**Kick-off: BOD incubator cabinet with shelves**

Water laboratories measure biochemical oxygen demand by keeping stoppered samples in the dark at 20 °C for five days. They want an upright cabinet, cooled and heated, that also serves as a general incubator. We plan 200 a year.

**Samples**
- 20 ±1 °C throughout; settable from 10 to 50 °C in rooms of 15 to 30 °C. Overheat protection must not depend on the controller.
- At least 450 litres, holding 120 bottles (70 mm diameter, 165 mm tall, 0.55 kg full) or, for dishes, seven levels with 100 mm clear.
- Each shelf carries 13 kg and pulls out 230 mm without falling.
- Shelves and their supports come out without tools for autoclaving at 121 °C. The interior is wiped with detergent and 70% ethanol.
- A light for reading labels.

**Place**
- Rolls upright through a clear doorway 850 mm wide and 2,000 mm high, and can be braked. At most 1,150 mm deep and 250 kg empty. With its door shut it must not tip on a 10° slope.
- 230 V, 50 Hz, IEC 60320 C14 inlet, at most 5 A, as the outlet is shared. There is no floor drain.

**Door**
- Shuts with one push of at most 60 N. The handle frees it at 20 to 50 N, so that a sleeve can't.
- The seal touches all round at every setting.

**Given interfaces**
- A side port for the customers' 50 mm stoppers.
- Our stock controller and logger, with IEC 61554 cut-outs of 45 x 45 and 92 x 92 mm.

**Money**
- Factory cost EUR 2,400; tooling EUR 10,000 in all.

**Shop**
- We machine, weld, cut and fold sheet, insulate with foam or wool, and assemble. Suppliers cast, plate, paint, mould plastics and rubber, extrude, bend tube, wind springs and make cable looms.

# The design

**The worst days**

The hardest cooling case is 10 °C inside in a 30 °C room. Walls with about 65 mm of foam lose 3.7 m² x 0.025/0.065 = 1.4 W/K, and a thin door adds 0.85 W/K. With cold bridges I allow 3 W/K. That gives 60 W through the walls, 18 W from the lamp while the door is open and at most 60 W, the motor's rating, from the fan, 138 W in all. The hardest heating case, 50 °C in a 15 °C room, needs 105 W.

A full bottle weighs 5.4 N. I size each tray for 150 N, which is 27 bottles.

**Machine above the samples**

The cooling unit can stand under the chamber or on top of it. Its bay is 325 mm high. Underneath, it would raise the top tray from 1,230 to 1,555 mm, too high for lifting out 13 kg of glass. It goes on top, with the instruments in a fascia in front of it. The price is that the displays sit at about 1.8 m.

A divider, sealed to the condenser with foam, crosses the bay. Room air enters through the fascia and the front side vents, passes the condenser and leaves at the rear, so most of the electrics stand in the cool half.

**Carrying off 30 W without chilling a bottle**

At 20 °C in a 30 °C room, 30 W comes through the walls. A cooled back wall without a fan has 0.82 m² and gives up about 4 W/m²K, so it would have to be 9 K colder than the air, right beside the samples. I use a duct instead. A 225 mm backward-inclined wheel draws air through a grille near the top of a rear baffle and drives it down over the heater and a finned evaporator. The air leaves at the baffle's foot and rises through the perforated trays. At 930 rpm and an estimated 0.019 m³/s the air carries 23 W/K, so 30 W warms it by 1.3 K from bottom to top.

A faster wheel would even out the air better, but its work warms the chamber. Above 35 °C the controller holds the cooling off, and in a 30 °C room the walls then lose as little as (1.4 + 0.85) x 5 = 11 W. At 1,440 rpm and 0.03 m³/s the air would warm by only 0.8 K, but the wheel could give it 1.2 x 0.03 x 17² = 10 W, and with as much again for eddies 21 W. At 930 rpm it is 1.2 x 0.019 x 11² = 2.8 W, or about 6 W with the eddies.

The bought evaporator is rated at 280 W. Even if its output fell in step with the slower air, it would keep 180 W. With about 5 kg of R134a an hour, the condensing unit takes out some 200 W. The heater is 500 W. With a 1,000 W heater the cabinet would draw 1,230 W, or at least 5.3 A, over the limit.

**Two shelf spacings from one rack**

Dishes want many levels and bottles want tall ones. At 180 mm pitch, a seventh tray would lie at 1,404 mm, level with the return grille. So the rack gives eight levels at 130 mm or six at 180 mm. Both sets of notches on one strip would run into each other: in places, notches 29.5 mm high would lie 25 mm apart or less. Each upright is therefore an angle with one set on each leg, and is turned end for end to change over.

Runners lie loose in the notches. Trays are 580 mm square, of 1 mm stainless 304 with 18 mm rims. With a tray's own 28 N, its two end rims alone see 178 x 543/8/2 = 6,000 N mm on 54 mm³, or 112 MPa, against a yield of about 210 MPa. Lugs stop the tray at 263 mm, with its centre still 15 mm behind the runner's front end. The runner then carries 89 N at 102 mm beyond its upright, about 64 MPa. It tips by about 1° until the rear notch's roof holds it down.

**A foamed box that fits the doorway**

The chamber is 610 mm wide inside a 750 mm shell. Mineral wool slabs would need about 30 mm more on each side for the same heat loss. That makes 822 mm over the port's stopper in an 850 mm doorway, and the skins would lose their backing. Polyurethane foam bonds skin and liner together, so 1 mm sheet is enough and the mass stays low. The base is 3 mm and the deck 2 mm.

All sheet is stainless 304. Inside, it stands ethanol and detergent. Outside, painted mild steel would be cheaper, but the shell is welded shut over PVC strips that a paint oven would soften.

A moulded or pressed liner with round corners would take more than the whole tooling budget. Folded sheet needs no tool, but leaves square corners to wipe. PVC strips part the cold liner from the door frame.

**A thin door that slams**

The door is 28 mm thick and hangs on two bought edge hinges. Its hollow silicone sponge gasket is 11.5 mm high in a 7 mm gap, so it is squeezed by 4.5 mm. At 20 N/m over 4.1 m it pushes back with 82 N, about 45 N at the hand. A gasket twice as firm would need about 90 N and break the 60 N limit.

The latch sits in the 30 mm between the door's edge and the cabinet's side. A light spring lets the bolt ride over the strike. A second, stronger spring acts only on the lever, so a closing door doesn't meet it. The bolt leaves the strike after 3.5 mm. With 1.4 mm wire and a grip 140 mm above the pin, 11 N would free it, and a sleeve could do that. To reach 20 N at that height the springs would have to give 224 N, and a strong one that fits the bolt's 9.2 mm bore would see about 900 MPa at full pull, over half its strength.

So the grip is 80 mm up, on a blade that stands 52 mm clear of the case for three fingers, and the stronger spring is of 1.6 mm wire. As the bolt leaves the strike both springs give 147 N on a 12.5 mm arm, or 23 N at the grip. With friction that makes about 31 N, and 24 N at the blade's tip. Full pull takes about 35 N. The stronger spring then gives 169 N, and its 12 turns fill 19.2 of 22 mm. Its wire sees about 760 MPa, 43% of its strength, and 1,020 MPa, or 58%, on the inside of the coils. Handbooks allow about 36% there for 100,000 strokes, so for such a life it needs thicker wire and a taller case; how many openings it lasts is to be tested.

**Water, heat and darkness**

Condensate falls into a drip tray, passes a water trap and runs through the back wall into a 2 litre pan, held by two knurled nuts. A stem thermostat 65 mm above the heater's middle opens the heater's circuit whatever the controller does. A frost thermostat guards the coil, and a timer relay delays each compressor start. The lamp is a stock flat LED panel with its own switch. Forgotten, it would light the samples for five days, so a plunger switch in the door frame breaks its circuit when the door shuts. A second one beside it tells the logger that the door is open.

**What 200 a year allows**

Plain skins, liner and rack are laser-cut and folded. Vented panels and trays go to the turret punch, as one set of trays has 2,056 holes. Breaker, retainer and gasket are extruded and mitred, with small dies. Latch case, lever, bolt and strike are milled, since casting dies would use up the tooling money. Castors, hinges, fan, heater, cooling units, instruments and switchgear are bought.

**Building it**

1. Weld the shell, leaving its back open. Weld the liner with its wall sleeves and stick on the breaker strips.
2. Slide the liner in from behind, weld on the back panel, then foam in a heated jig with a plug in the liner.
3. Fit castors, drip tray, coil, duct posts, heater, fan and lamp.
4. Mount the cooling unit; braze, evacuate, charge and lag.
5. Fit baffle, rack, pan, instruments and wiring, and close the top.
6. Slide in the trays, hang the door, and set the strike.

**Check against the brief**

- 20 ±1 °C: to be tested; 1.3 K estimated.
- 10 to 50 °C: met on worked loads, 138 of about 180 W cooling and 105 of 500 W heating. Above 35 °C in a 30 °C room, where the cooling is held off, the walls lose at least 11 W and the wheel brings in about 6 W; the lamp is out behind the shut door.
- Independent overheat protection: met against a heater that stays on; if the cooling fails, the fan's heat still warms the samples, to as much as 6/2.25 = 3 K above the room. Whether the logger's alarm is enough then is a question for the buyer.
- Volume: met, about 510 litres.
- Bottles: met, 162 on six levels, with 169 mm clear at the lowest point.
- Dishes: met, eight levels with 119 mm clear under the runners.
- Shelf load: met, 15 kg, with tray, runner and upright all below yield. The upright's 11 mm neck carries at most 117 N at 30 mm; one leg alone, with 31 mm³, would see 113 MPa.
- Pull-out: met, 263 mm, with the bottles spread over the tray; with all of them at its front edge, to be tested.
- Tool-free removal and autoclaving: removal met; the rack is bare stainless on thumb screws. Autoclaving is open, as its uprights need an autoclave 1.1 m long: unless the buyer confirms that customers have one, they must be split.
- Wiping: met for the stainless liner, with square corners; ethanol on the lamp's polycarbonate is to be tested.
- Darkness: met; the shut door puts out a forgotten lamp.
- Light for labels: to be tested on the lower trays, which the upper ones shade.
- Doorway: met, 762 mm over the stopper, 840 mm if both brake pedals swing outward, and 1,959 mm high.
- Depth: met, 1,018 mm.
- Mass: met, 212 kg.
- Brakes: met, on the front castors. With a castor pointing straight ahead its pedal lies under the cabinet, so it is swivelled sideways first.
- 10° slope: met. The nearest wheel contact is about 220 mm from the centre of mass, which would have to lie above 1,250 mm; the pieces' weights put it at about 1,000 mm.
- Supply: met when running, C14 inlet, 730 W and 3.6 A; the compressor's starting surge is to be tested.
- No floor drain: met by the pan; how often it fills is to be tested.
- Push to shut: to be tested; about 50 N estimated.
- Handle at 20 to 50 N: met at the grip on worked springs, about 31 N. The 24 N at the tip counts on friction; without it 147 x 12.5/104 = 18 N would do, a miss, so the blade must end about 90 mm above the pin, which leaves 38 mm clear of the case, for two fingers instead of three. The stronger spring's life is to be tested.
- Seal all round: to be tested. With the chamber 35 K above the room I estimate that the latch-side corners bow out 3 mm and keep only about 1.5 mm of squeeze. If a corner lifts, the door needs a second latching point or more thickness.
- Port and cut-outs: met, with a 50 mm bore and cut-outs of 45 x 45 and 92 x 92 mm.
- Cost and tooling: not costed; both need suppliers' prices before release. Folded sheet, small extrusion dies and bought units serve them. The milled latch doesn't; a bought one that fits the gap would be the first saving. The narrow thermal break at the door frame stays open too: if the frame sweats at 10 °C inside, the PVC strips must be widened.

design.py (build123d, millimetres) builds the pieces and their assembly, and ends with product, the parts list, where each made piece names the folder of its shop programs. Its other words: bodies: what moves as one, the first standing still; joins: how the copies of a body hold; joints: a tree, each at 0 in the pose drawn; flexible: thin and springy; stops: copies that meet at the end of a range; followers: pushed along until they touch; springs: their two ends; order: each copy with the way it comes from, and how far; show: about six seconds of the product at work; in_place: wound, tied or threaded where it sits; carries: the load of its use; yearly: how many are made in a year; spec: the ratings, loads, sizes and flows of such a product; harnesses: wires and cables with their ends, holds and runs, cut to length. Part 1 of 3:

FILE: design.py
"""BOD incubator: a foamed stainless cabinet with eight trays, a rear air duct and its cooling unit on top."""
from math import cos, radians, sin, tan

from build123d import *


# Shell. The jambs' faces lie on y = 0; heights count from the floor.
T = 1  # the usual folded sheet; inside radii are one thickness
WIDTH, DEPTH = 750, 815
BASE_Z, TOP_Z, MID_Z = 140, 1955, 880
JAMB, REBATE = 54, 21
OPEN_W, OPEN_H = WIDTH - 2 * JAMB, 1370
HEAD_H, SILL_H = 105, MID_Z - OPEN_H / 2 - BASE_Z
BASE_T, DECK_T, DECK_Z, PAD_T = 3, 2, 1630, 6
LEDGE, FLANGE, FOOT_FLANGE, RELIEF = 24, 20, 14, 20
LID_Z, LID_LAP = TOP_Z + 0.5, 20
LID_SCREWS = [(x, y) for x in (-360, 360) for y in (-340, 0, 340)]
VENT, VENT_PITCH, VENT_COUNT = (5, 20), (14.7, 30), (21, 8)
VENT_Y, VENT_Z = (238, 580), 1778
BAR, CASTOR_X, CASTOR_Y = (720, 100, 8), 303, (120, 695)
CASTOR_H, CASTOR_HOLES, WHEEL_D, TRAIL = BASE_Z - BAR[2], (80, 60), 100, 38
AXLE, PEDAL_PIN, SWIVELS = (0, -TRAIL, WHEEL_D / 2 - CASTOR_H), (0, -66, -19), (12, 12, 0, 0)

# Chamber
ROOM_W, ROOM_H, ROOM_BACK, LIP = 610, 1338, 750, 14.5
ROOF_Z = MID_Z + ROOM_H / 2
BREAKER_W, BREAKER_T, BREAKER_LAP = 15, 5, 6
BLOCK, BLOCKS = (80, 80, ROOF_Z - ROOM_H - T - BASE_Z - BASE_T), [(x, y) for x in (-260, 260) for y in (200, 600)]
DUCT_Y, POST_W, POST_HOLES = 650, 65, (1518, 1470, 1326)
DUCT_SCREW_Y, POST_SCREWS, HEADER_SCREWS = DUCT_Y + 15, (-600, 0, 600), (-180, 180)
TRAY, TRAY_H, TRAY_Y, TRAYS, TRAY_PITCH = 580, 18, 346, 8, 130
TRAY_HOLE, TRAY_GRID, TRAY_COUNT = 10, (37, 56), (14, 10)
RACK_T, RACK_Y, RACK_Z, RACK_SPAN = 1.5, 348, 784, 325
UPRIGHT_W, UPRIGHT_H, UPRIGHT_HOLE, UPRIGHT_HOLE_X, NOTCH_H, NOTCH_Z = 48, 1074, 14, 18.5, 24.5, -11
TALL_TRAYS, TALL_PITCH, HANGER_PITCH = 6, 180, 4 * TRAY_PITCH
RUNNER_X, RUNNER_W, RUNNER_H, RUNNER_L, KEEL, EAR = 293.5, 22, 18, 560, 8.5, (46, 12)
LUG, LUG_X = (16, 6, 2.5), 260
TRAY_Z = [RACK_Z + (k - (TRAYS - 1) / 2) * TRAY_PITCH + NOTCH_Z + RACK_T for k in range(TRAYS)]
PUSHED_IN, DRAWN = TRAY_Y + TRAY / 2 + T - DUCT_Y, TRAY_Y - LUG[1] / 2 - (RACK_Y - RUNNER_L / 2 + EAR[1])
BAFFLE_W, BAFFLE_H, HEADER_H = 512, 1242, 45
BAFFLE_SCREWS = [(x, z) for x in (-249, 249) for z in (-535, -70, 70, 535)]
FAN_Z, GRILLE_R, GRILLE_PITCH, GRILLE_AF = 1383, 69, 11, 9.4
PORT_Y, PORT_Z, PORT_BORE, PORT_D, PORT_RIM, PORT_RIM_T = 410, 910, 50, 56, 64, 3
WALL = (WIDTH - ROOM_W) / 2
LAMP, LAMP_T, LAMP_Y, RECESS = 603, 10, 343, 605  # the lamp is a stock 2 x 2 ft panel
LAMP_LEAD, LAMP_SCREWS = (230, 150), [(x, LAMP_Y + y) for x in (-285, 285) for y in (-285, 285)]
LAMP_SEAT = 2.5  # its screws' heads lie flush

# Duct and services; places on the back wall are (x, z), on the deck (x, y)
COIL_Y, COIL_Z, COIL_PITCH, COIL_END, BRACKET_X = 712, 1080, 30, 175, 150
FIN, FIN_T, FIN_PITCH, FINS, FIN_HOLE = (120, 70), 0.2, 3.5, 84, 9.43
TUBE_D, TAIL_D, CAPILLARY_D, TUBE_WALL, LAP = 9.52, 8, 2, 0.7, 8
LINE_X, TAIL_END, SUCTION_Y, SUCTION_R, LAGGING_D, CLIP_Z, CLIP_THREAD = 205, 897, 928, 20, 28, 1400, 5
LOOPS, LOOP_R, LOOP_PITCH, LOOP_Y = 15, 24, 2.2, 847.1  # with its loops the capillary is 3 m long, for 5 kg of R134a an hour
REDUCER_D, REDUCER_BORE, REDUCER_HEAD = 6.5, 2.1, 4
UNIT_X, UNIT_Y, STUB_END, SUCTION_Z, LIQUID_Z = 73, 580, 770, DECK_Z + 140, DECK_Z + 70
CORE, CORE_Z, DIVIDER_Y, SHELL, SHELL_Y = 200, 110, 388, (95, 75), 57
UNIT_FEET = [(x, y) for x in (-130, 130) for y in (-160, 160)]
DRIP, DRIP_Z, BASIN, BASIN_Z, TROUGH_SCREWS = (460, 80, 20), 955, (300, 90, 80), 240, [(-120, 14), (120, 14)]
DRAIN_D, DRAIN_R, DRAIN_Z, DRAIN_RUN, DRAIN_FALL, TRAP = 12, 30, 360, 150, 1 / 40, 85
DRAIN_X, DRAIN_Y = 2 * DRAIN_R, ROOM_BACK - DRIP[1] / 2
BLOWER_D, BLOWER_H, BLOWER_EYE, INLET_RING = 225, 70, 160, (154, 150, 18)
HEATER_X, HEATER_Z, HEATER_LEGS = -170, 1220, 40
SLEEVE = SLEEVE_D, SLEEVE_BORE, SLEEVE_L = 18, 15, DEPTH - ROOM_BACK - 2 * T
PACKING = 100, 140, SLEEVE_L
STATS = [(85, HEATER_Z + 65), (0, COIL_Z - FIN[0] / 2 - 3)]  # the cut-out over the heater, the frost thermostat against the fins
PROBES, PROBE_L, STEM_STUDS = [(-215, 1450), (-175, 1450)], 250, 70  # through the baffle, in the air that comes off the samples
COVER_W, COVER_H, COVER_D, COVER_Z, COVER_FOOT = 480, 970, 130, 1340, 24
DIAL_TOP = COVER_D - 2
COVER_VENTS, COVER_VENT_COUNT = [(0, FAN_Z - COVER_Z), (0, 400)], (21, 4)
BACK_VENT_Z, BACK_VENT_COUNT = 1880, (45, 3)
WIRE_X = LOADS_X, SIGNALS_X, SUPPLY_X = -130, -215, 280
WIRE_Z, GROMMET_D, INLET, MOTOR_HOLES = 1655, 30, (315, 1700), 104
GROMMETS = [(x, WIRE_Z, GROMMET_D) for x in (LOADS_X, SIGNALS_X)]
SUCTION_HOLE, LIQUID_HOLE = 35, 4
POUR_D, POUR_HOLES, FOAM_VENTS = 30, [(-280, 760), (280, 760)], [(x, z, 3) for x in (-335, 335) for z in (165, 1605)]
RAIL_X, RAIL_Y, RAIL_STUDS, EARTHS = 90, 250, (-135, 135), [(335, 690), (-95, 500)]
DECK_TIES = {"a1": (SUPPLY_X, 620, 90), "a2": (SUPPLY_X, 320, 90), "a3": (SUPPLY_X, 130, 90),  # x, y, direction
             "f1": (205, 100, 0), "f2": (120, 100, 0), "f3": (20, 100, 0), "f4": (-150, 100, 0), "d1": (130, 45, 0), "d2": (-20, 45, 0),
             "r1": (120, 360, 0), "r2": (20, 360, 0), "s1": (LOADS_X, 455, 90), "s2": (LOADS_X, 570, 90), "s3": (LOADS_X, 740, 90),
             "q1": (SIGNALS_X, 740, 90), "q2": (SIGNALS_X, 470, 90), "q3": (SIGNALS_X, 200, 90), "h1": (-110, 150, 0)}
BACK_TIES = {"b1": (LOADS_X, 1580), "b2": (LOADS_X, 1460), "b3": (LOADS_X, 1320), "b4": (LOADS_X, 1140),
             "p1": (SIGNALS_X, 1580), "loops": (LINE_X - LOOP_R, LIQUID_Z + LOOPS * LOOP_PITCH / 2)}
SWITCH_X, SWITCH_Z = (200, 260), 1581.5  # the first switch tells the logger of an open door, the second puts out the lamp
WELLS = [(x, 45, 30, 1572) for x in SWITCH_X] + [(*LAMP_LEAD, 10, ROOF_Z + LAMP_T)]  # x, y, diameter, foot
COVER_STUDS = [(s * (COVER_W / 2 + 14), COVER_Z + z) for s in (-1, 1) for z in (-420, 0, 420)]
COIL_SCREWS = [(s * (BRACKET_X + 14), COIL_Z + z) for s in (-1, 1) for z in (-COIL_PITCH, COIL_PITCH)]
SHROUD_Z = COIL_Z + FIN[0] / 2 + 1
SHROUD_SCREWS = [(x, SHROUD_Z + 22) for x in (-225, 225)]
BACK_SCREWS = COIL_SCREWS + SHROUD_SCREWS + [(x, DRIP_Z + DRIP[2] + z) for x, z in TROUGH_SCREWS]
BASIN_STUDS = [(DRAIN_X + x, BASIN_Z + BASIN[2] + z) for x, z in TROUGH_SCREWS]
GEAR_STUDS = [(s * MOTOR_HOLES / 2, FAN_Z + u * MOTOR_HOLES / 2) for s in (-1, 1) for u in (-1, 1)]
GEAR_STUDS += [(x, z + u * STEM_STUDS / 2) for x, z in STATS + PROBES for u in (-1, 1)]
DECK_STUDS = [(RAIL_X + x, RAIL_Y) for x in RAIL_STUDS] + EARTHS
FEED_Z, RETURN_Z = COIL_Z + 1.5 * COIL_PITCH, COIL_Z - 1.5 * COIL_PITCH
PASSAGES = STATS + PROBES + [(LINE_X, RETURN_Z), (LINE_X, FEED_Z), (DRAIN_X, DRAIN_Z), (0, FAN_Z)]
PASSAGES += [(HEATER_X, HEATER_Z + u * HEATER_LEGS / 2) for u in (-1, 1)]

# Bent tubes: diameter, wall, bend radius, corners of the centre line
HAIRPIN = TUBE_D, TUBE_WALL, COIL_PITCH / 2, [(0, 0), (-365, 0), (-365, COIL_PITCH), (0, COIL_PITCH)]
RETURN_BEND = TAIL_D, TUBE_WALL, COIL_PITCH / 2, [(-LAP, 0), (25, 0), (25, COIL_PITCH), (-LAP, COIL_PITCH)]
COIL_TAIL = TAIL_D, TUBE_WALL, 16, [(-LAP, 0), (LINE_X - COIL_END, 0), (LINE_X - COIL_END, TAIL_END - COIL_Y)]
RISER = [(LINE_X, SUCTION_Y, z) for z in (RETURN_Z, SUCTION_Z)]
SUCTION = TUBE_D, TUBE_WALL, SUCTION_R, [(LINE_X, TAIL_END - LAP, RETURN_Z), *RISER, (LINE_X, STUB_END - LAP, SUCTION_Z)]
CAPILLARY_Y, LOOP_TOP = SUCTION_Y - (TUBE_D + CAPILLARY_D) / 2 - 0.05, LIQUID_Z + LOOPS * LOOP_PITCH
CAPILLARY_WALL, CAPILLARY_END = 0.6, LOOP_Y - STUB_END + LAP
CAPILLARY = CAPILLARY_D, CAPILLARY_WALL, 10, [(LINE_X, TAIL_END - 12, FEED_Z), (LINE_X, CAPILLARY_Y, FEED_Z),
                                              (LINE_X, CAPILLARY_Y, LOOP_TOP), (LINE_X, LOOP_Y, LOOP_TOP)]
WEIR_Z = DRAIN_Z + DRAIN_FALL * DRAIN_RUN / 2
DRAIN = DRAIN_D, 1, DRAIN_R, [(0, DRAIN_Y, DRIP_Z + T), (0, DRAIN_Y, WEIR_Z - TRAP), (DRAIN_X, DRAIN_Y, WEIR_Z - TRAP),
                              (DRAIN_X, DRAIN_Y, WEIR_Z), (DRAIN_X, DRAIN_Y + DRAIN_RUN, WEIR_Z - DRAIN_FALL * DRAIN_RUN)]

# Fascia; places count from the middle of its face
FASCIA_H, FASCIA_Y, FASCIA_Z, LEAN = 287, -62, 1808, 3.2
SLOT, SLOT_PITCH, SLOT_COUNT = (3, 20), (15.1, 230), (47, 2)
OVERLAY, FILM = (744, 190), 0.25
ALARM_AT, CONTROLLER_AT, LOGGER_AT, BUTTON_AT = (-282.5, 32), (-282.5, -26), (-98, -2), (12, -37)
LIGHT_AT, COOLING_AT, MAINS_AT = (97, -33), (180, -33), (263, -33)
CONTROLLER_CUT, LOGGER_CUT = (45, 45), (92, 92)  # IEC 61554
BUTTON_HOLE = 22.5  # IEC 60947-5-1
ALARM_CUT, NARROW_CUT, WIDE_CUT, INLET_CUT, SWITCH_CUT = (36, 22), (11, 28.5), (22, 28.5), (27.5, 32), (20, 7)
CUT_OUTS = [(ALARM_AT, ALARM_CUT), (CONTROLLER_AT, CONTROLLER_CUT), (LOGGER_AT, LOGGER_CUT),
            (LIGHT_AT, NARROW_CUT), (COOLING_AT, NARROW_CUT), (MAINS_AT, WIDE_CUT)]
BEZEL, ALARM_LENS, DIGITS, LCD = 8, (33, 21), (31, 11), (64, 17)
DIGITS_AT, LCD_AT, KEY_AT = (0, 11, BEZEL), (0, 15, BEZEL), (-12.75, -16, BEZEL)

# Door
DOOR_W, DOOR_H, DOOR_T, AJAR = 690, 1412, 28, 49.5
GAP, BULB, BULB_WALL, SEAL_INSET = 7, 11.5, 1.2, 15  # the bulb is squeezed further than the warm door bows
SEAL = DOOR_W - 2 * SEAL_INSET, DOOR_H - 2 * SEAL_INSET
HINGE_X, HINGE_Y, HINGE_Z, WIDE_OPEN = 363, -21, (-520, 520), 183.5
BASE_SCREWS, LEAF_SCREWS, DOOR_POUR_D = 110, 66, 13

# Latch: x outward from the jamb, y up, z away from the door's edge
LATCH_Z, CASE_BACK, CASE_NECK, CASE_FRONT, CASE_H, CASE_W, LATCH_PLATE_T = 882, 6.5, 31, 35, 148, 20, 2
LATCH_SCREW_X, LATCH_SCREWS, COUNTERBORE = 13, 127, 5
STRIKE_Y, STRIKE_H, STRIKE_W, STRIKE_FACE, STRIKE_SCREWS, STRIKE_SLOT = -11, 54, 19, 3.5, 33, (8, 4.5)
SHIMS, SHIM_T = 2, 0.5
STRIKE_BACK = SHIMS * SHIM_T
NOSE_TOP, CREST, RAMP = -7, 1, 20
STRIKE_STEPS = (13, (STRIKE_FACE, -28)), (8, (10, NOSE_TOP))  # width of nose and tooth, and the corner where each begins
POCKET, MOUTH, SPRING_ROOM, SPRING_POCKET, MOVING_W, CORNER = 15, 17, (13.6, 25), 13.5, 14.6, 3.2
BOLT_BACK, BOLT_FRONT, BOLT_TIP, BOLT_TOP, PLAY = 9, 20, -2.5, 35, 0.1
PIVOT, PIN_D, PIN_DEPTH, FINGER, FINGER_R, PULL = (28, 22), 5, 18.5, 13, 2.5, 30
BLADE, GRIP = 104, 80  # heights of the lever's tip and of the hand above the pin
LIFT = FINGER * sin(radians(PULL))
TAPPET_D, TAPPET_L, TAPPET_BORE, TAPPET_DEPTH, SPRING_SEAT = 9, 6, 9.2, 15, 59
FINGER_TOP = PIVOT[1] + FINGER_R
BOLT_SPRING = 11.4, 1.1, 7, 35, SPRING_SEAT - BOLT_TOP  # outside, wire, coils, free and fitted length
LEVER_SPRING = 8.8, 1.6, 10, 33, SPRING_SEAT - FINGER_TOP - TAPPET_L
SPRING_X = (BOLT_BACK + BOLT_FRONT) / 2
STRIKE_X = -DOOR_W / 2 - LATCH_PLATE_T - POCKET / 2
JAMB_HOLES = {-1: [(STRIKE_X, LATCH_Z + STRIKE_Y + u * STRIKE_SCREWS / 2, 4.5) for u in (-1, 1)],
              1: [(HINGE_X, MID_Z + z + u * BASE_SCREWS / 2, 5.5) for z in HINGE_Z for u in (-1, 1)]}

ON = (Align.CENTER, Align.CENTER, Align.MIN)
UNDER = (Align.CENTER, Align.CENTER, Align.MAX)


# ---------------------------------------------------------------- shared shapes

def folded(*corners, t=T):
    """Section of folded sheet. The metal lies left of the line through the corners."""
    points = [Vector(c) for c in corners]
    ways = [(b - a).normalized() for a, b in zip(points, points[1:])]
    lefts = [Vector(-w.Y, w.X) * t for w in ways]
    others = [p + a + b for p, a, b in zip(points, [Vector()] + lefts, lefts + [Vector()])]
    radii = [2 * t if a.cross(b).Z > 0 else t for a, b in zip(ways, ways[1:])]
    with BuildSketch() as section:
        Polygon(*points, *others[::-1], align=None)
        for corner, radius in zip(points[1:-1] + others[1:-1], radii + [3 * t - r for r in radii]):
            fillet(near(section, corner), radius)
    return section.sketch


def near(sketch, *points):
    """The corners of a sketch nearest to the points."""
    return [sketch.vertices().sort_by_distance(Vector(p))[0] for p in points]


def channel(width, height, t=T):
    return folded((-width / 2, height), (-width / 2, 0), (width / 2, 0), (width / 2, height), t=t)


def pan(length, width, height):
    """A sheet with four rims folded up."""
    with BuildPart() as part:
        for plane, across, along in ((Plane.XZ, length, width), (Plane.YZ, width, length)):
            with BuildSketch(plane):
                add(channel(across, height))
            extrude(amount=along / 2 - 2 * T, both=True)
    return part.part


def lipped(length, width, lip_length):
    """A sheet stiffened by two lips."""
    with BuildPart() as part:
        Box(length, width - 4 * T, T, align=ON)
        with BuildSketch(Plane.YZ):
            add(channel(width, 15))
        extrude(amount=lip_length / 2, both=True)
    return part.part


def bent_tube(d, wall, radius, corners):
    with BuildPart() as tube:
        with BuildLine() as path:
            start = Vector(corners[0])
            for a, b, c in zip(*[[Vector(p) for p in corners[k:]] for k in range(3)]):
                setback = radius * tan(radians((b - a).get_angle(c - b) / 2))
                straight_end = b - (b - a).normalized() * setback
                if straight_end != start:
                    Line(start, straight_end)
                start = b + (c - b).normalized() * setback
                TangentArc(straight_end, start, tangent=b - a)
            Line(start, corners[-1])
        with BuildSketch(Plane(Vector(corners[0]), z_dir=Vector(corners[1]) - Vector(corners[0]))):
            Circle(d / 2)
            if wall:
                Circle(d / 2 - wall, mode=Mode.SUBTRACT)
        sweep(path=path.wire())
    return tube.part


def mitred(section, length):
    """A side of a frame, along z; +x points out of the frame."""
    with BuildPart() as strip:
        extrude(section, amount=length / 2 + 20, both=True)
        for u in (-1, 1):
            split(bisect_by=Plane((0, 0, u * length / 2), z_dir=(1, 0, -u)))
    return strip.part


def ring(outer, bore, length):
    with BuildPart() as part:
        Cylinder(outer / 2, length, align=ON)
        Hole(bore / 2)
    return part.part


def circles(holes, d=None):
    """Round holes from (x, y, diameter), or from (x, y) and one diameter."""
    with BuildSketch() as sketch:
        for hole in holes:
            with Locations(hole[:2]):
                Circle((d or hole[2]) / 2)
    return sketch.sketch


def slots(centres, size, pitch, count):
    with BuildSketch() as sketch:
        with Locations(*centres), GridLocations(*pitch, *count):
            Rectangle(*size)
    return sketch.sketch


# ---------------------------------------------------------------- shell

def side_panel():
    """The left side; its flanges lap under the base plate and in front of the back panel."""
    height, back = TOP_Z - BASE_Z, DEPTH - T
    with BuildPart() as panel:
        with BuildSketch(Plane.XZ):
            add(folded((0, height), (0, -T), (FOOT_FLANGE, -T)))
        extrude(amount=2 * T - back)
        with BuildSketch(Plane.XY.offset(height)):
            add(folded((FLANGE, back), (0, back), (0, 0)))
        extrude(amount=BASE_T + 1 - height)
        with Locations((0, back, DECK_Z - BASE_Z)):  # a relief above the foam parts the rear flange into two shorter folds
            Box(2 * FLANGE, 6 * T, RELIEF, align=ON, mode=Mode.SUBTRACT)
        with BuildSketch(Plane.YZ):
            add(slots([(y, VENT_Z - BASE_Z) for y in VENT_Y], VENT, VENT_PITCH, VENT_COUNT))
        extrude(amount=T, mode=Mode.SUBTRACT)
    return panel.part


def make_left_panel():
    return side_panel()


def make_right_panel():
    with BuildPart() as panel:
        add(side_panel().mirror(Plane.YZ))
        with Locations(Plane.YZ), Locations((PORT_Y, PORT_Z - BASE_Z)):
            Hole(PORT_D / 2 + 0.2)
    return panel.part


def jamb(hand):
    """A corner post as high as the door frame, placed as in the cabinet; hand is 1 on the right."""
    with BuildPart() as post:
        with BuildSketch(Plane((hand * (OPEN_W + JAMB - T) / 2, 0, BASE_Z + T))):
            add(channel(JAMB - T, REBATE))
        extrude(amount=SILL_H + OPEN_H + HEAD_H - T)
        with BuildSketch(Plane.XZ):
            add(circles(JAMB_HOLES[hand]))
        extrude(amount=-T, mode=Mode.SUBTRACT)
    return post.part


def make_left_jamb():
    return jamb(-1)


def make_right_jamb():
    return jamb(1)


def make_lid_ledge():
    side = WIDTH / 2 - T
    with BuildPart() as ledge:
        with BuildSketch(Plane.XZ):
            add(folded((side, -LEDGE), (side, 0), (side - LEDGE, 0)))
        extrude(amount=DEPTH / 2 - LEDGE, both=True)
        with Locations(*LID_SCREWS):
            Hole(2.7)
    return ledge.part


def front_rail(height):
    with BuildPart() as rail:
        with BuildSketch(Plane.YZ):
            add(folded((0, height), (0, 0), (REBATE, 0)))
        extrude(amount=OPEN_W / 2 - 2 * T, both=True)
        with BuildSketch(Plane.XY.offset(2 * T)):  # its ends lie on the jambs' returns
            add(channel(OPEN_W, REBATE))
        extrude(amount=height - 2 * T)
    return rail.part


def make_sill():
    return front_rail(SILL_H)


def make_head_rail():
    with BuildPart() as rail:
        add(front_rail(HEAD_H))
        with Locations(*[(x, 0, SWITCH_Z - MID_Z - OPEN_H / 2) for x in SWITCH_X]):  # door switches
            Box(SWITCH_CUT[0], 4 * T, SWITCH_CUT[1], mode=Mode.SUBTRACT)
    return rail.part


def plan(inset=0):
    """The inside of the shell from above, slit for the jambs' returns and notched for the sides' flanges."""
    with BuildSketch() as sketch:
        with Locations((0, DEPTH / 2)):
            Rectangle(WIDTH - 2 * (T + inset), DEPTH - 2 * T)
        for span in (OPEN_W, WIDTH - 2 * T):
            with GridLocations(span, 0, 2, 1):
                Rectangle(4 * T, 2 * REBATE + 2, mode=Mode.SUBTRACT)
        with Locations((0, DEPTH)), GridLocations(WIDTH, 0, 2, 1):
            Rectangle(2 * FLANGE + 2, 6 * T, mode=Mode.SUBTRACT)
    return sketch.sketch


def make_base_plate():
    with BuildPart() as plate:
        extrude(plan(T), amount=BASE_T)
    return plate.part


def make_deck():
    with BuildPart() as deck:
        extrude(plan(2 * DECK_T), amount=-DECK_T)
        with BuildSketch(Plane.XZ.offset(-LEDGE)), Locations((0, -DECK_T)):
            add(channel(WIDTH - 2 * T, FLANGE, DECK_T))
        extrude(amount=LEDGE + 3 * T - DEPTH)
        with BuildSketch():
            add(circles(WELLS))
            add(circles(DECK_STUDS, 4))
            with Locations((UNIT_X, UNIT_Y)):
                add(circles(UNIT_FEET, 6))
        extrude(amount=-DECK_T, mode=Mode.SUBTRACT)
    return deck.part


def make_back_panel():
    with BuildPart() as panel:
        with BuildSketch(Plane.XZ):
            Rectangle(WIDTH - 4 * T, TOP_Z - BASE_Z - 2 * T, align=(Align.CENTER, Align.MIN))
            with Locations((0, -BASE_Z)):
                add(circles(PASSAGES, SLEEVE_BORE), mode=Mode.SUBTRACT)
                add(circles(POUR_HOLES, POUR_D), mode=Mode.SUBTRACT)
                add(circles(GROMMETS + FOAM_VENTS), mode=Mode.SUBTRACT)
                add(circles([(LINE_X, SUCTION_Z, SUCTION_HOLE), (LINE_X, LIQUID_Z, LIQUID_HOLE), (LINE_X, CLIP_Z, CLIP_THREAD)]), mode=Mode.SUBTRACT)
                add(circles(GEAR_STUDS + COVER_STUDS + BASIN_STUDS, 4), mode=Mode.SUBTRACT)
            add(slots([(0, BACK_VENT_Z - BASE_Z)], VENT, VENT_PITCH, BACK_VENT_COUNT), mode=Mode.SUBTRACT)
            with Locations((INLET[0], INLET[1] - BASE_Z)):
                Rectangle(*INLET_CUT, mode=Mode.SUBTRACT)
        extrude(amount=T)
    return panel.part


def make_castor_bar():
    with BuildPart() as bar:
        Box(*BAR, align=ON)
        with GridLocations(2 * CASTOR_X, 0, 2, 1), GridLocations(*CASTOR_HOLES, 2, 2):
            Hole(4)  # M8
    return bar.part


def backing(width, length, span, thread):
    """A tapped bar, stuck behind a skin and foamed in."""
    with BuildPart() as strip:
        Box(width, length, PAD_T, align=ON)
        with GridLocations(0, span, 1, 2):
            Hole(thread / 2)
    return strip.part


def make_jamb_backing():
    return backing(12, 220, BASE_SCREWS, 5)


def make_leaf_backing():
    return backing(12, 260, LEAF_SCREWS, 5)


def make_strike_backing():
    return backing(12, 140, STRIKE_SCREWS, 4)


def make_latch_backing():
    return backing(8, 160, LATCH_SCREWS, 4)


def instrument_holes(play=0):
    with BuildSketch() as sketch:
        for place, size in CUT_OUTS:
            with Locations(place):
                Rectangle(size[0] + play, size[1] + play)
        add(circles([BUTTON_AT], BUTTON_HOLE + play))
    return sketch.sketch


def make_fascia():
    """Its face lies on z = 0; the rims are trimmed so that it leans forward on the sides."""
    with BuildPart() as fascia:
        add(pan(WIDTH, FASCIA_H, 80), rotation=(0, 180, 0))
        with BuildSketch(Plane.YZ):
            edge = FASCIA_H / 2 - 2 * T
            low, high = (FASCIA_Y / cos(radians(LEAN)) - u * edge * tan(radians(LEAN)) + 0.1 for u in (-1, 1))
            Polygon((-FASCIA_H, low), (-edge, low), (edge, high), (FASCIA_H, high), (FASCIA_H, 0), (-FASCIA_H, 0), align=None)
        extrude(amount=WIDTH, both=True, mode=Mode.INTERSECT)
        with BuildSketch():
            add(slots([(0, 0)], SLOT, SLOT_PITCH, SLOT_COUNT))
            add(instrument_holes())
        extrude(amount=-T, mode=Mode.SUBTRACT)
    return fascia.part


def make_overlay():
    with BuildPart() as overlay:
        with BuildSketch():
            Rectangle(*OVERLAY)
            add(instrument_holes(1.4), mode=Mode.SUBTRACT)
        extrude(amount=FILM)
    return overlay.part


def make_lid():
    """Laps over the fascia and folds down outside the back panel, so that spills run off."""
    with BuildPart() as lid:
        with BuildSketch(Plane.YZ):
            add(folded((-DEPTH / 2 - LID_LAP, 0), (DEPTH / 2 + T, 0), (DEPTH / 2 + T, -15)))
        extrude(amount=WIDTH / 2 - T, both=True)
        with Locations(*LID_SCREWS):
            Hole(2.5)
    return lid.part


def make_rear_cover():
    """Guards the motor, the heater's terminals and the refrigerant lines; its face lies on z = 0."""
    side, foot = COVER_W / 2, COVER_D - T
    with BuildPart() as cover:
        add(pan(COVER_W, COVER_H, foot - T))
        with BuildSketch(Plane.XZ):
            add(folded((-side - COVER_FOOT, foot), (-side, foot), (-side, 0), (side, 0), (side, foot), (side + COVER_FOOT, foot)))
        extrude(amount=COVER_H / 2 - 2 * T, both=True)
        with BuildSketch():
            add(slots(COVER_VENTS, VENT, VENT_PITCH, COVER_VENT_COUNT))
            add(circles([(x, z - COVER_Z) for x, z in COVER_STUDS], 5))
            add(circles([(x, z - COVER_Z) for x, z in STATS], 30))
        extrude(amount=COVER_D, mode=Mode.SUBTRACT)
    return cover.part


def make_cabinet_foam():
    """Rigid polyurethane, shot through the back panel while the cabinet lies on its face with a plug in the bare liner."""
    with BuildPart() as foam:
        with BuildSketch(Plane.XY.offset(BASE_Z + BASE_T)):
            add(plan())
        extrude(amount=DECK_Z - DECK_T - BASE_Z - BASE_T)
        with Locations((0, 0, MID_Z)):
            Box(ROOM_W + 2 * T, 2 * (ROOM_BACK + T), ROOM_H + 2 * T, mode=Mode.SUBTRACT)
            Box(OPEN_W + 2 * T, 2 * REBATE, OPEN_H + 2 * T, mode=Mode.SUBTRACT)
            with Locations((0, REBATE + BREAKER_T / 2)):
                Box(OPEN_W + 2 * (T + BREAKER_LAP), BREAKER_T, OPEN_H + 2 * (T + BREAKER_LAP), mode=Mode.SUBTRACT)
        with Locations((0, LAMP_Y, ROOF_Z + T)):
            Box(ROOM_W + 2 * T, RECESS + 2 * T, LAMP_T, align=ON, mode=Mode.SUBTRACT)
            Box(ROOM_W + 2 * T, RECESS + 4 * T, T, align=ON, mode=Mode.SUBTRACT)
        with Locations(*[(x, y, BASE_Z + BASE_T) for x, y in BLOCKS]):
            Box(*BLOCK, align=ON, mode=Mode.SUBTRACT)
        add([p * rivet_nut_body(4) for p in LINER_NUTS] + [p * rivet_nut_body(6) for p in RACK_NUTS], mode=Mode.SUBTRACT)
        with Locations(*POUR_PLUGS):
            Cylinder(POUR_D / 2 + 1, 10, align=UNDER, mode=Mode.SUBTRACT)
        add([p * make_jamb_backing() for p in JAMB_BACKINGS] + [STRIKE_BACKING * make_strike_backing()], mode=Mode.SUBTRACT)
        with BuildSketch(Plane.XZ):
            add(circles(JAMB_HOLES[-1] + JAMB_HOLES[1]))
        extrude(amount=-PAD_T - 3, mode=Mode.SUBTRACT)
        with BuildSketch(Plane.XZ):
            add(circles(PASSAGES, SLEEVE_D))
        extrude(amount=-DEPTH, mode=Mode.SUBTRACT)
        with BuildSketch(Plane.YZ):
            add(circles([(PORT_Y, PORT_Z)], PORT_D))
        extrude(amount=WIDTH, mode=Mode.SUBTRACT)
        with Locations(HEATER * Pos(0, 0, -T)):
            Box(*PACKING, align=UNDER, mode=Mode.SUBTRACT)
        with Locations(*DOOR_SWITCHES):
            Box(SWITCH_CUT[0] + 2, SWITCH_CUT[1], WELLS[0][1], align=UNDER, mode=Mode.SUBTRACT)
        for x, y, d, foot in WELLS:
            with Locations((x, y, foot)):
                Cylinder(d / 2, DECK_Z - foot, align=ON, mode=Mode.SUBTRACT)
    return foam.part


# ---------------------------------------------------------------- chamber

def liner_wall(width, *steps):
    """The chamber's face lies on z = 0, with the front lip turned away from it."""
    with BuildPart() as wall:
        with BuildSketch(Plane.YZ):
            add(folded((REBATE - T, LIP), (REBATE - T, 0), *steps, (ROOM_BACK, 0)))
        extrude(amount=width / 2, both=True)
    return wall.part


def liner_side(hand):
    """Pierced for the nuts of rack and duct post; hand is 1 on the right."""
    with BuildPart() as wall:
        add(liner_wall(ROOM_H))
        with Locations((-hand * (ROOM_H + LAMP_T) / 2, LAMP_Y)):  # shuts the end of the lamp's recess
            Box(LAMP_T, RECESS, T, align=ON)
        chamfer(wall.edges().filter_by(Axis.Z).group_by(lambda e: hand * e.center().X)[0], T)
        for nuts, d in ((LINER_NUTS, 6), (RACK_NUTS, 9)):
            with Locations(*[(hand * (MID_Z - z), y) for x, y, z in map(at, nuts) if round(x) == hand * ROOM_W / 2]):
                Hole(d / 2)
    return wall.part


def make_liner_left():
    return liner_side(-1)


def make_liner_right():
    with BuildPart() as wall:
        add(liner_side(1))
        with Locations((MID_Z - PORT_Z, PORT_Y)):
            Hole(PORT_D / 2 + 1)
    return wall.part


def make_liner_floor():
    return liner_wall(ROOM_W + 2 * T)


def make_liner_roof():
    """Stepped up from wall to wall, so that the lamp lies flush in it."""
    front, rear = LAMP_Y - RECESS / 2, LAMP_Y + RECESS / 2
    with BuildPart() as wall:
        add(liner_wall(ROOM_W + 2 * T, (front, 0), (front, LAMP_T), (rear, LAMP_T), (rear, 0)))
        with BuildSketch():
            add(circles(LAMP_SCREWS + [(x, DUCT_SCREW_Y) for x in HEADER_SCREWS], 6))
            add(circles([LAMP_LEAD], 10))
        extrude(amount=LAMP_T + T, mode=Mode.SUBTRACT)
    return wall.part


def make_liner_back():
    with BuildPart() as wall:
        with BuildSketch(Plane.XZ):
            Rectangle(ROOM_W + 2 * T, ROOM_H + 2 * T)
            with Locations((0, -MID_Z)):
                add(circles(PASSAGES, SLEEVE_BORE), mode=Mode.SUBTRACT)
                add(circles(BACK_SCREWS, 6), mode=Mode.SUBTRACT)
        extrude(amount=-T)
    return wall.part


def breaker_section():
    """Its tongue centres the liner in the door frame and fills the slit between them."""
    with BuildSketch() as section:
        with Locations((BREAKER_LAP, 0)):
            Rectangle(BREAKER_W + BREAKER_LAP, BREAKER_T, align=(Align.MAX, Align.MIN))
        with Locations((-T, 0)):
            Rectangle((OPEN_W - ROOM_W) / 2 - LIP, 3, align=Align.MAX)
        chamfer(near(section, (-T, -3)), 1)
    return section.sketch


def make_long_breaker_strip():
    return mitred(breaker_section(), OPEN_H + 2 * T)


def make_short_breaker_strip():
    return mitred(breaker_section(), OPEN_W + 2 * T)


def wall_angle(width, depth, height, t=T):
    """An upright angle: one leg faces the door, the other lies on the wall at x = 0."""
    with BuildPart() as angle:
        with BuildSketch():
            add(folded((-width, 0), (0, 0), (0, depth), t=t))
        extrude(amount=height / 2, both=True)
    return angle.part


def rack_notches(pitch, count):
    """Each has a seat and a slit for the runner, a way for the tray's lug, and a roof that keeps a drawn tray from tipping."""
    end = RUNNER_X - ROOM_W / 2 + 0.3
    seat, slit, mouth = end - RUNNER_W + 2 * RACK_T, end - RUNNER_W - 0.6, -UPRIGHT_W
    with BuildSketch() as sketch:
        with Locations((0, NOTCH_Z)), GridLocations(0, pitch, 1, count):
            Polygon((end, 0), (end, NOTCH_H), (mouth, NOTCH_H), (mouth, -2), (slit, -2), (slit, -5), (seat, -5), (seat, 0), align=None)
    return sketch.sketch


def make_upright():
    """Hangs on three thumb screws. Turned end for end, its other leg stands out, notched for six trays of BOD bottles."""
    turned = Plane((0, 0, 0), x_dir=(0, -1, 0), z_dir=(1, 0, 0))
    with BuildPart() as upright:
        add(wall_angle(UPRIGHT_W, UPRIGHT_W, UPRIGHT_H, RACK_T))
        for leg, levels, holes in ((Plane.XZ, (TRAY_PITCH, TRAYS), (TRAY_PITCH, 1, TRAYS + 1)),
                                   (turned, (TALL_PITCH, TALL_TRAYS), (HANGER_PITCH, 1, 3))):  # the second leg
            with BuildSketch(leg):
                add(rack_notches(*levels))
                with Locations((-UPRIGHT_HOLE_X, 0)), GridLocations(0, *holes):
                    Circle(UPRIGHT_HOLE / 2)
            extrude(amount=-RACK_T, mode=Mode.SUBTRACT)
    return upright.part


def make_runner():
    """Its keel drops into the slits of two uprights; the ear at its front end stops the tray's lug."""
    ledge = [(0, 0), (0, RUNNER_H)]
    with BuildPart() as runner:
        with BuildSketch(Plane.XZ):
            add(folded((2 * RACK_T - RUNNER_W, 0), *ledge, t=RACK_T))
        extrude(amount=RUNNER_L / 2, both=True)
        with BuildSketch(Plane.XZ):
            add(folded((RACK_T - RUNNER_W, -KEEL), (RACK_T - RUNNER_W, 0), *ledge, t=RACK_T))
        extrude(amount=RUNNER_L / 2 - EAR[1] - 4, both=True)
        with Locations((-EAR[0], 0)), GridLocations(0, RUNNER_L - EAR[1], 1, 2):
            Box(EAR[0] - RUNNER_W / 2, EAR[1], RACK_T, align=(Align.MIN, Align.CENTER, Align.MIN))
        with Locations((-RUNNER_W, 0, -KEEL)), GridLocations(0, RACK_SPAN, 1, 2):
            Box(4 * RACK_T, RACK_T + 2, 4, align=ON, mode=Mode.SUBTRACT)
        chamfer(runner.edges().filter_by(Axis.X).group_by(Axis.Z)[-1], 6)
        chamfer(runner.edges().filter_by(Axis.Z).group_by(Axis.X)[0], 2)
    return runner.part


def perforated_pan():
    with BuildPart() as tray:
        add(pan(TRAY, TRAY, TRAY_H))
        with BuildSketch():
            for less in (0, 1):
                with GridLocations(*TRAY_GRID, TRAY_COUNT[0] - less, TRAY_COUNT[1] - less):
                    Circle(TRAY_HOLE / 2)
        extrude(amount=T, mode=Mode.SUBTRACT)
    return tray.part


def make_tray():
    """A lug under each side meets the runner's ear; lifted at the front, the tray passes and comes out."""
    length, width, height = LUG
    bridge = [(-length / 2, 0), (height - length / 2, -height), (length / 2 - height, -height), (length / 2, 0)]
    with BuildPart() as tray:
        add(perforated_pan())
        with GridLocations(2 * LUG_X, 0, 2, 1):
            Box(length, width, T, align=ON, mode=Mode.SUBTRACT)
        with BuildSketch(Plane.XZ), GridLocations(2 * LUG_X, 0, 2, 1):
            Polygon(*bridge, *[(x, z + T) for x, z in bridge[::-1]], align=None)
        extrude(amount=width / 2, both=True)
    return tray.part


def make_duct_post():  # the left one is the right one upside down
    with BuildPart() as post:
        add(wall_angle(POST_W, 25, ROOM_H - 1))
        with BuildSketch(Plane.XZ):
            add(circles([(-23.5, z - MID_Z) for z in POST_HOLES], 14))
            add(circles([(x - ROOM_W / 2, z) for x, z in BAFFLE_SCREWS], 6))
        extrude(amount=-T, mode=Mode.SUBTRACT)
        with Locations(Plane.YZ), Locations(*[(DUCT_SCREW_Y - DUCT_Y, z) for z in POST_SCREWS]):
            Hole(2.5)
    return post.part


def make_duct_header():
    with BuildPart() as header:
        with Locations((0, 0, -2 * T)):
            Box(BAFFLE_W + 10, T, HEADER_H - 2 * T, align=(Align.CENTER, Align.MAX, Align.MAX))
        with BuildSketch(Plane.YZ):  # its flange lies on the roof, between the posts
            add(folded((25, 0), (-T, 0), (-T, -HEADER_H)))
        extrude(amount=ROOM_W / 2 - POST_W - 2, both=True)
        with Locations(*[(x, DUCT_SCREW_Y - DUCT_Y) for x in HEADER_SCREWS]):
            Hole(2.5)
    return header.part


def grille_rows():
    """Height on the baffle and number of holes of each row of the honeycomb."""
    step = GRILLE_PITCH * sin(radians(60))
    return [(FAN_Z - MID_Z + row * step, sum(Vector((k + row % 2 / 2) * GRILLE_PITCH, row * step).length < GRILLE_R for k in range(-7, 8)))
            for row in range(-7, 8)]


def make_baffle():
    with BuildPart() as baffle:
        add(lipped(BAFFLE_W, BAFFLE_H, ROOM_W - 2 * POST_W - 4), rotation=(0, 180, 0))
        with BuildSketch():
            with Locations(*BAFFLE_SCREWS):
                SlotOverall(7, 5)
            add(circles([(x, z - MID_Z) for x, z in PROBES], 10))
            for y, count in grille_rows():
                with Locations((0, y)), GridLocations(GRILLE_PITCH, 0, count, 1):
                    RegularPolygon(GRILLE_AF / 2, 6, major_radius=False, rotation=30)
        extrude(amount=-T, mode=Mode.SUBTRACT)
    return baffle.part


def make_inlet_ring():
    """Leads from the grille into the blower's eye."""
    return ring(*INLET_RING)


def make_port_sleeve():
    with BuildPart() as sleeve:
        Cylinder(PORT_D / 2, WALL, align=ON)
        Cylinder(PORT_RIM / 2, PORT_RIM_T, align=UNDER)
        chamfer(sleeve.edges().group_by(Axis.Z)[-1], 0.5)
        Hole(PORT_BORE / 2)
    return sleeve.part


# ---------------------------------------------------------------- bought evaporator, its lines and drain

def make_fin_pack():
    with BuildPart() as pack:
        with Locations(*[(0, 0, k * FIN_PITCH) for k in range(FINS)]):
            Box(*FIN, FIN_T, align=ON)
        with GridLocations(COIL_PITCH, 0, 4, 1):
            Cylinder(FIN_HOLE / 2 + FIN_T, (FINS - 1) * FIN_PITCH, align=ON)  # collars
            Hole(FIN_HOLE / 2)
    return pack.part


def make_coil_bracket():
    with BuildPart() as bracket:
        with BuildSketch():
            add(folded((24, ROOM_BACK - COIL_Y), (0, ROOM_BACK - COIL_Y), (0, -FIN[1] / 2 - 2)))
        extrude(amount=FIN[0] / 2, both=True)
        with Locations(Plane.YZ), GridLocations(0, COIL_PITCH, 1, 4):
            Hole(FIN_HOLE / 2)
        with Locations(Plane.XZ), Locations(*[(x - BRACKET_X, z - COIL_Z) for x, z in COIL_SCREWS]):
            Hole(2.5)
    return bracket.part


def make_coil_shroud():
    """Shuts the duct round the coil, so that the air goes through the fins."""
    with BuildPart() as shroud:
        with BuildSketch(Plane.YZ):
            add(folded((DUCT_Y + 2 - COIL_Y, 15), (DUCT_Y + 2 - COIL_Y, 0), (ROOM_BACK - COIL_Y, 0), (ROOM_BACK - COIL_Y, 30)))
        extrude(amount=ROOM_W / 2 - 2, both=True)
        Box(2 * BRACKET_X - 10, FIN[1] - 6, 4 * T, mode=Mode.SUBTRACT)
        with Locations(Plane.XZ), Locations(*[(x, z - SHROUD_Z) for x, z in SHROUD_SCREWS]):
            Hole(2.5)
    return shroud.part


def make_coil_cover():
    with BuildPart() as cover:
        Box(2 * (BRACKET_X + T), FIN[0], T, align=ON)
    return cover.part


def make_wall_sleeve():
    """Lines a passage through the back wall: it keeps heat and damp from the foam, and earths the liner to the shell."""
    return ring(*SLEEVE)


def make_air_divider():
    """Parts the condenser's intake, where the electrics stand, from its hot exhaust."""
    height = TOP_Z - DECK_Z - 4
    with BuildPart() as divider:
        with BuildSketch(Plane.XY.offset(FLANGE)):
            add(channel(WIDTH - 2 * T, FLANGE))
        extrude(amount=height - LEDGE - FLANGE)
        Box(WIDTH - 2 * T - 4 * DECK_T, T, height, align=(Align.CENTER, Align.MIN, Align.MIN))
        with BuildSketch(Plane.XZ):
            with Locations((UNIT_X, CORE_Z)):
                Rectangle(CORE, CORE)
            add(circles([(x, WIRE_Z - DECK_Z) for x in WIRE_X], GROMMET_D))
        extrude(amount=-T, mode=Mode.SUBTRACT)
    return divider.part


def make_hairpin():
    return bent_tube(*HAIRPIN)


def make_return_bend():
    return bent_tube(*RETURN_BEND)


def make_coil_tail():
    return bent_tube(*COIL_TAIL)


def make_suction_line():
    return bent_tube(*SUCTION)


def make_capillary():
    """Soldered up the suction riser, whose cold it takes back; the rest of its length lies in loops."""
    with BuildPart() as tube:
        add(bent_tube(*CAPILLARY))
        add(bent_tube(*CAPILLARY[:3], [(LINE_X, LOOP_Y - y, LIQUID_Z) for y in (0, CAPILLARY_END)]))
        with Locations((LINE_X - LOOP_R, LOOP_Y, LIQUID_Z - LOOP_PITCH / 2)):  # the loops are drawn as their envelope
            add(ring(2 * LOOP_R + LOOP_PITCH, 2 * LOOP_R - LOOP_PITCH, (LOOPS + 1) * LOOP_PITCH))
    return tube.part


def make_suction_lagging():
    """Unbroken from the back wall to the compressor; it takes in the capillary, and a branch covers the upper tail."""
    line = [(LINE_X, DEPTH, RETURN_Z), *RISER, (LINE_X, UNIT_Y + SHELL_Y, SUCTION_Z), (UNIT_X + SHELL[0], UNIT_Y + SHELL_Y, SUCTION_Z)]
    with BuildPart() as lagging:
        add(bent_tube(LAGGING_D, 9.2, SUCTION_R, line))
        with Locations(facing_back(LINE_X, DEPTH, FEED_Z)):
            add(ring(26, TAIL_D + 0.1, SUCTION_Y - DEPTH - 5))
        add(bent_tube(CAPILLARY_D + 1, 0, *CAPILLARY[2:]), mode=Mode.SUBTRACT)
    return lagging.part


def make_sleeve_seal(d):
    return ring(SLEEVE_BORE, d + 0.1, 10)


def make_drain_seal():
    with BuildPart() as seal:
        with Locations(facing_back(DRAIN_X, ROOM_BACK, DRAIN_Z)):
            Cylinder(SLEEVE_BORE / 2, 10, align=ON)
        add(bent_tube(DRAIN_D + 0.1, 0, *DRAIN[2:]), mode=Mode.SUBTRACT)
    return seal.part


def make_reducer():
    with BuildPart() as reducer:
        Cylinder(REDUCER_D / 2, LAP, align=ON)
        Cylinder(TAIL_D / 2, REDUCER_HEAD, align=UNDER)
        chamfer(reducer.edges().group_by(Axis.Z)[-1], 0.5)
        Hole(REDUCER_BORE / 2)
    return reducer.part


def trough(length, width, height):
    """Its tall side, toward +y, is fixed to a wall."""
    with BuildPart() as part:
        with BuildSketch(Plane.YZ):
            add(folded((-width / 2, height), (-width / 2, 0), (width / 2, 0), (width / 2, height + 25)))
        extrude(amount=length / 2, both=True)
        with Locations(Plane.XZ), Locations(*[(x, height + z) for x, z in TROUGH_SCREWS]):
            Hole(2.5)
    return part.part


def trough_end(width, height):
    with BuildPart() as end:
        Box(T, width, height, align=ON)
    return end.part


def make_drip_tray():
    with BuildPart() as tray:
        add(trough(*DRIP))
        Hole(DRAIN_D / 2 + 0.1)
    return tray.part


def make_drip_tray_end():
    return trough_end(*DRIP[1:])


def make_condensate_pan():
    """Holds 2 litres under the drain; two knurled nuts free it for emptying."""
    return trough(*BASIN)


def make_condensate_pan_end():
    return trough_end(*BASIN[1:])


def make_drain_tube():
    """A water trap in the duct keeps the blower's air in; the last leg falls through the wall."""
    return bent_tube(*DRAIN)

# ---------------------------------------------------------------- door and latch

def make_door_pan():
    """Its face lies on z = 0, the rims point to -z."""
    with BuildPart() as door:
        add(pan(DOOR_W, DOOR_H, DOOR_T), rotation=(0, 180, 0))  # its corners are welded shut before foaming
        for places, d in ((LATCH_HOLES, 4.5), (LEAF_HOLES, 5.5), ([DOOR_PLUG], DOOR_POUR_D), (DOOR_VENTS, 2)):
            with Locations(*places):
                Cylinder(d / 2, 4 * T, mode=Mode.SUBTRACT)
    return door.part


def make_door_skin():
    with BuildPart() as skin:
        Box(SEAL[0] - 12, SEAL[1] - 12, T, align=ON)
    return skin.part


def make_door_foam():
    with BuildPart() as foam:
        with Locations((0, 0, -T)):
            Box(DOOR_W - 2 * T, DOOR_H - 2 * T, DOOR_T - T - 2, align=UNDER)
        fillet(foam.edges().group_by(Axis.Z)[-1], T)
        with BuildSketch(Plane.XY.offset(-DOOR_T)):  # room of the retainers
            Rectangle(SEAL[0] + 10, SEAL[1] + 10)
            Rectangle(SEAL[0] - 10, SEAL[1] - 10, mode=Mode.SUBTRACT)
        extrude(amount=8, mode=Mode.SUBTRACT)
        add(Pos(0, 0, 2 - DOOR_T) * make_door_skin(), mode=Mode.SUBTRACT)
        add([p * make_leaf_backing() for p in LEAF_BACKINGS] + [LATCH_BACKING * make_latch_backing()], mode=Mode.SUBTRACT)
        with Locations(*LATCH_HOLES, *LEAF_HOLES):  # the threads are capped for foaming
            Box(2 * DOOR_T, 12, PAD_T + 3, align=ON, mode=Mode.SUBTRACT)
        with Locations(DOOR_PLUG):
            Cylinder(DOOR_POUR_D / 2 + 1, 9, align=UNDER, mode=Mode.SUBTRACT)
    return foam.part


def retainer_section():
    """Breaks the cold bridge between the door's skins; its groove takes the gasket's dart."""
    with BuildSketch() as section:
        Rectangle(2 * (SEAL_INSET - T), 2, align=(Align.CENTER, Align.MAX))
        Rectangle(10, 8, align=(Align.CENTER, Align.MAX))
        Rectangle(3, 6, mode=Mode.SUBTRACT)
        with Locations((0, -4)):
            RectangleRounded(6, 4, 0.5, mode=Mode.SUBTRACT)
    return section.sketch


def gasket_section():
    with BuildSketch() as section:
        Polygon((0, -5.5), (2.3, -3.2), (2.3, -2), (1.5, -2), (1.5, 0), (5, 0), (5, 1), (4, 3), (0, 3), align=None)
        mirror(about=Plane.YZ)
        with Locations((0, BULB / 2)):
            Circle(BULB / 2)
            Circle(BULB / 2 - BULB_WALL, mode=Mode.SUBTRACT)
    return section.sketch


def make_long_retainer():
    return mitred(retainer_section(), SEAL[1])


def make_short_retainer():
    return mitred(retainer_section(), SEAL[0])


def make_long_gasket():
    return mitred(gasket_section(), SEAL[1])


def make_short_gasket():
    return mitred(gasket_section(), SEAL[0])


def case_outline():
    with BuildSketch() as sketch:
        Polygon((CASE_BACK, -CASE_H / 2), (CASE_FRONT, -CASE_H / 2), (CASE_FRONT, PIVOT[1]), (CASE_NECK, 47),
                (CASE_NECK, CASE_H / 2), (CASE_BACK, CASE_H / 2), align=None)
        fillet([v for v in sketch.vertices() if abs(v.Y) > 50], 1)
    return sketch.sketch


def case_pocket():
    """Mouth for the strike, guide for the bolt, and the lever's room."""
    back, front, top, out, floor = BOLT_BACK - PLAY, BOLT_FRONT + PLAY, BOLT_TOP + LIFT, CASE_FRONT + 6, PIVOT[1] - 13
    with BuildSketch() as sketch:
        corners = [(0, -21), (32, -21), (32, 3), (front, 3), (front, floor), (out, floor), (out, 52), (CASE_NECK, 52),
                   (CASE_NECK, PIVOT[1] + 9), (front, PIVOT[1] + 9), (front, top), (back, top), (back, 3), (0, 3)]
        Polygon(*corners, align=None)
        fillet(near(sketch, *[corners[k] for k in (0, 1, 2, 5, 6, 7, 10, 11, 13)]), CORNER)
    return sketch.sketch


def case_mouth():
    """Through the plate and deep into the case, so that the strike's nose has 3 mm to each side."""
    with BuildSketch() as sketch:
        with Locations((16, -9)):
            RectangleRounded(32, 24, CORNER)
    return sketch.sketch


def guide_end():
    """The guide above the bolt: its shoulder stops bolt and lever."""
    with BuildSketch() as sketch:
        with Locations((SPRING_X, BOLT_TOP + LIFT / 2)):
            RectangleRounded(BOLT_FRONT - BOLT_BACK + 2 * PLAY, LIFT, 1.6)
    return sketch.sketch


def spring_room():
    with BuildSketch() as sketch:
        with Locations((SPRING_X, SPRING_SEAT)):
            RectangleRounded(*SPRING_ROOM, 1.6, align=(Align.CENTER, Align.MAX))
    return sketch.sketch


def make_latch_case():
    """Its open side lies on z = 0."""
    with BuildPart() as case:
        extrude(case_outline(), amount=CASE_W)
        extrude(case_pocket(), amount=POCKET, mode=Mode.SUBTRACT)
        extrude(case_mouth(), amount=MOUTH, mode=Mode.SUBTRACT)
        extrude(guide_end(), amount=POCKET, mode=Mode.SUBTRACT)
        extrude(spring_room(), amount=SPRING_POCKET, mode=Mode.SUBTRACT)
        with Locations(PIVOT):
            Cylinder(PIN_D / 2, PIN_DEPTH, align=ON, mode=Mode.SUBTRACT)
        with Locations((LATCH_SCREW_X, 0, CASE_W)), GridLocations(0, LATCH_SCREWS, 1, 2):
            CounterBoreHole(2.25, 4, COUNTERBORE)
    return case.part


def make_latch_plate():
    with BuildPart() as plate:
        extrude(case_outline(), amount=LATCH_PLATE_T)
        extrude(case_mouth(), amount=LATCH_PLATE_T, mode=Mode.SUBTRACT)
        with Locations(PIVOT):
            Hole(PIN_D / 2)
        with Locations((LATCH_SCREW_X, 0)), GridLocations(0, LATCH_SCREWS, 1, 2):
            Hole(2.25)
    return plate.part


def lever_outline():
    """About its pin: the blade points up, the finger reaches back into the bolt."""
    back = CASE_NECK - PIVOT[0]
    with BuildSketch() as sketch:
        Polygon((12, -7), (12, BLADE), (9, BLADE), (back, 54), (back, 5.5), (-3, 5.5), (-7, FINGER_R), (-FINGER, FINGER_R),
                (-FINGER, -FINGER_R), (-7, -FINGER_R), (-3, -7), align=None)
        fillet(near(sketch, (back, 5.5), (-3, 5.5), (-7, FINGER_R), (-7, -FINGER_R), (-3, -7)), CORNER)
        fillet(near(sketch, (12, -7), (12, BLADE), (9, BLADE)), 1)
        with Locations((-FINGER, 0)):
            Circle(FINGER_R)
    return sketch.sketch


def make_latch_lever():
    with BuildPart() as lever:
        extrude(lever_outline(), amount=MOVING_W / 2, both=True)
        Hole(PIN_D / 2 + 0.05)
    return lever.part
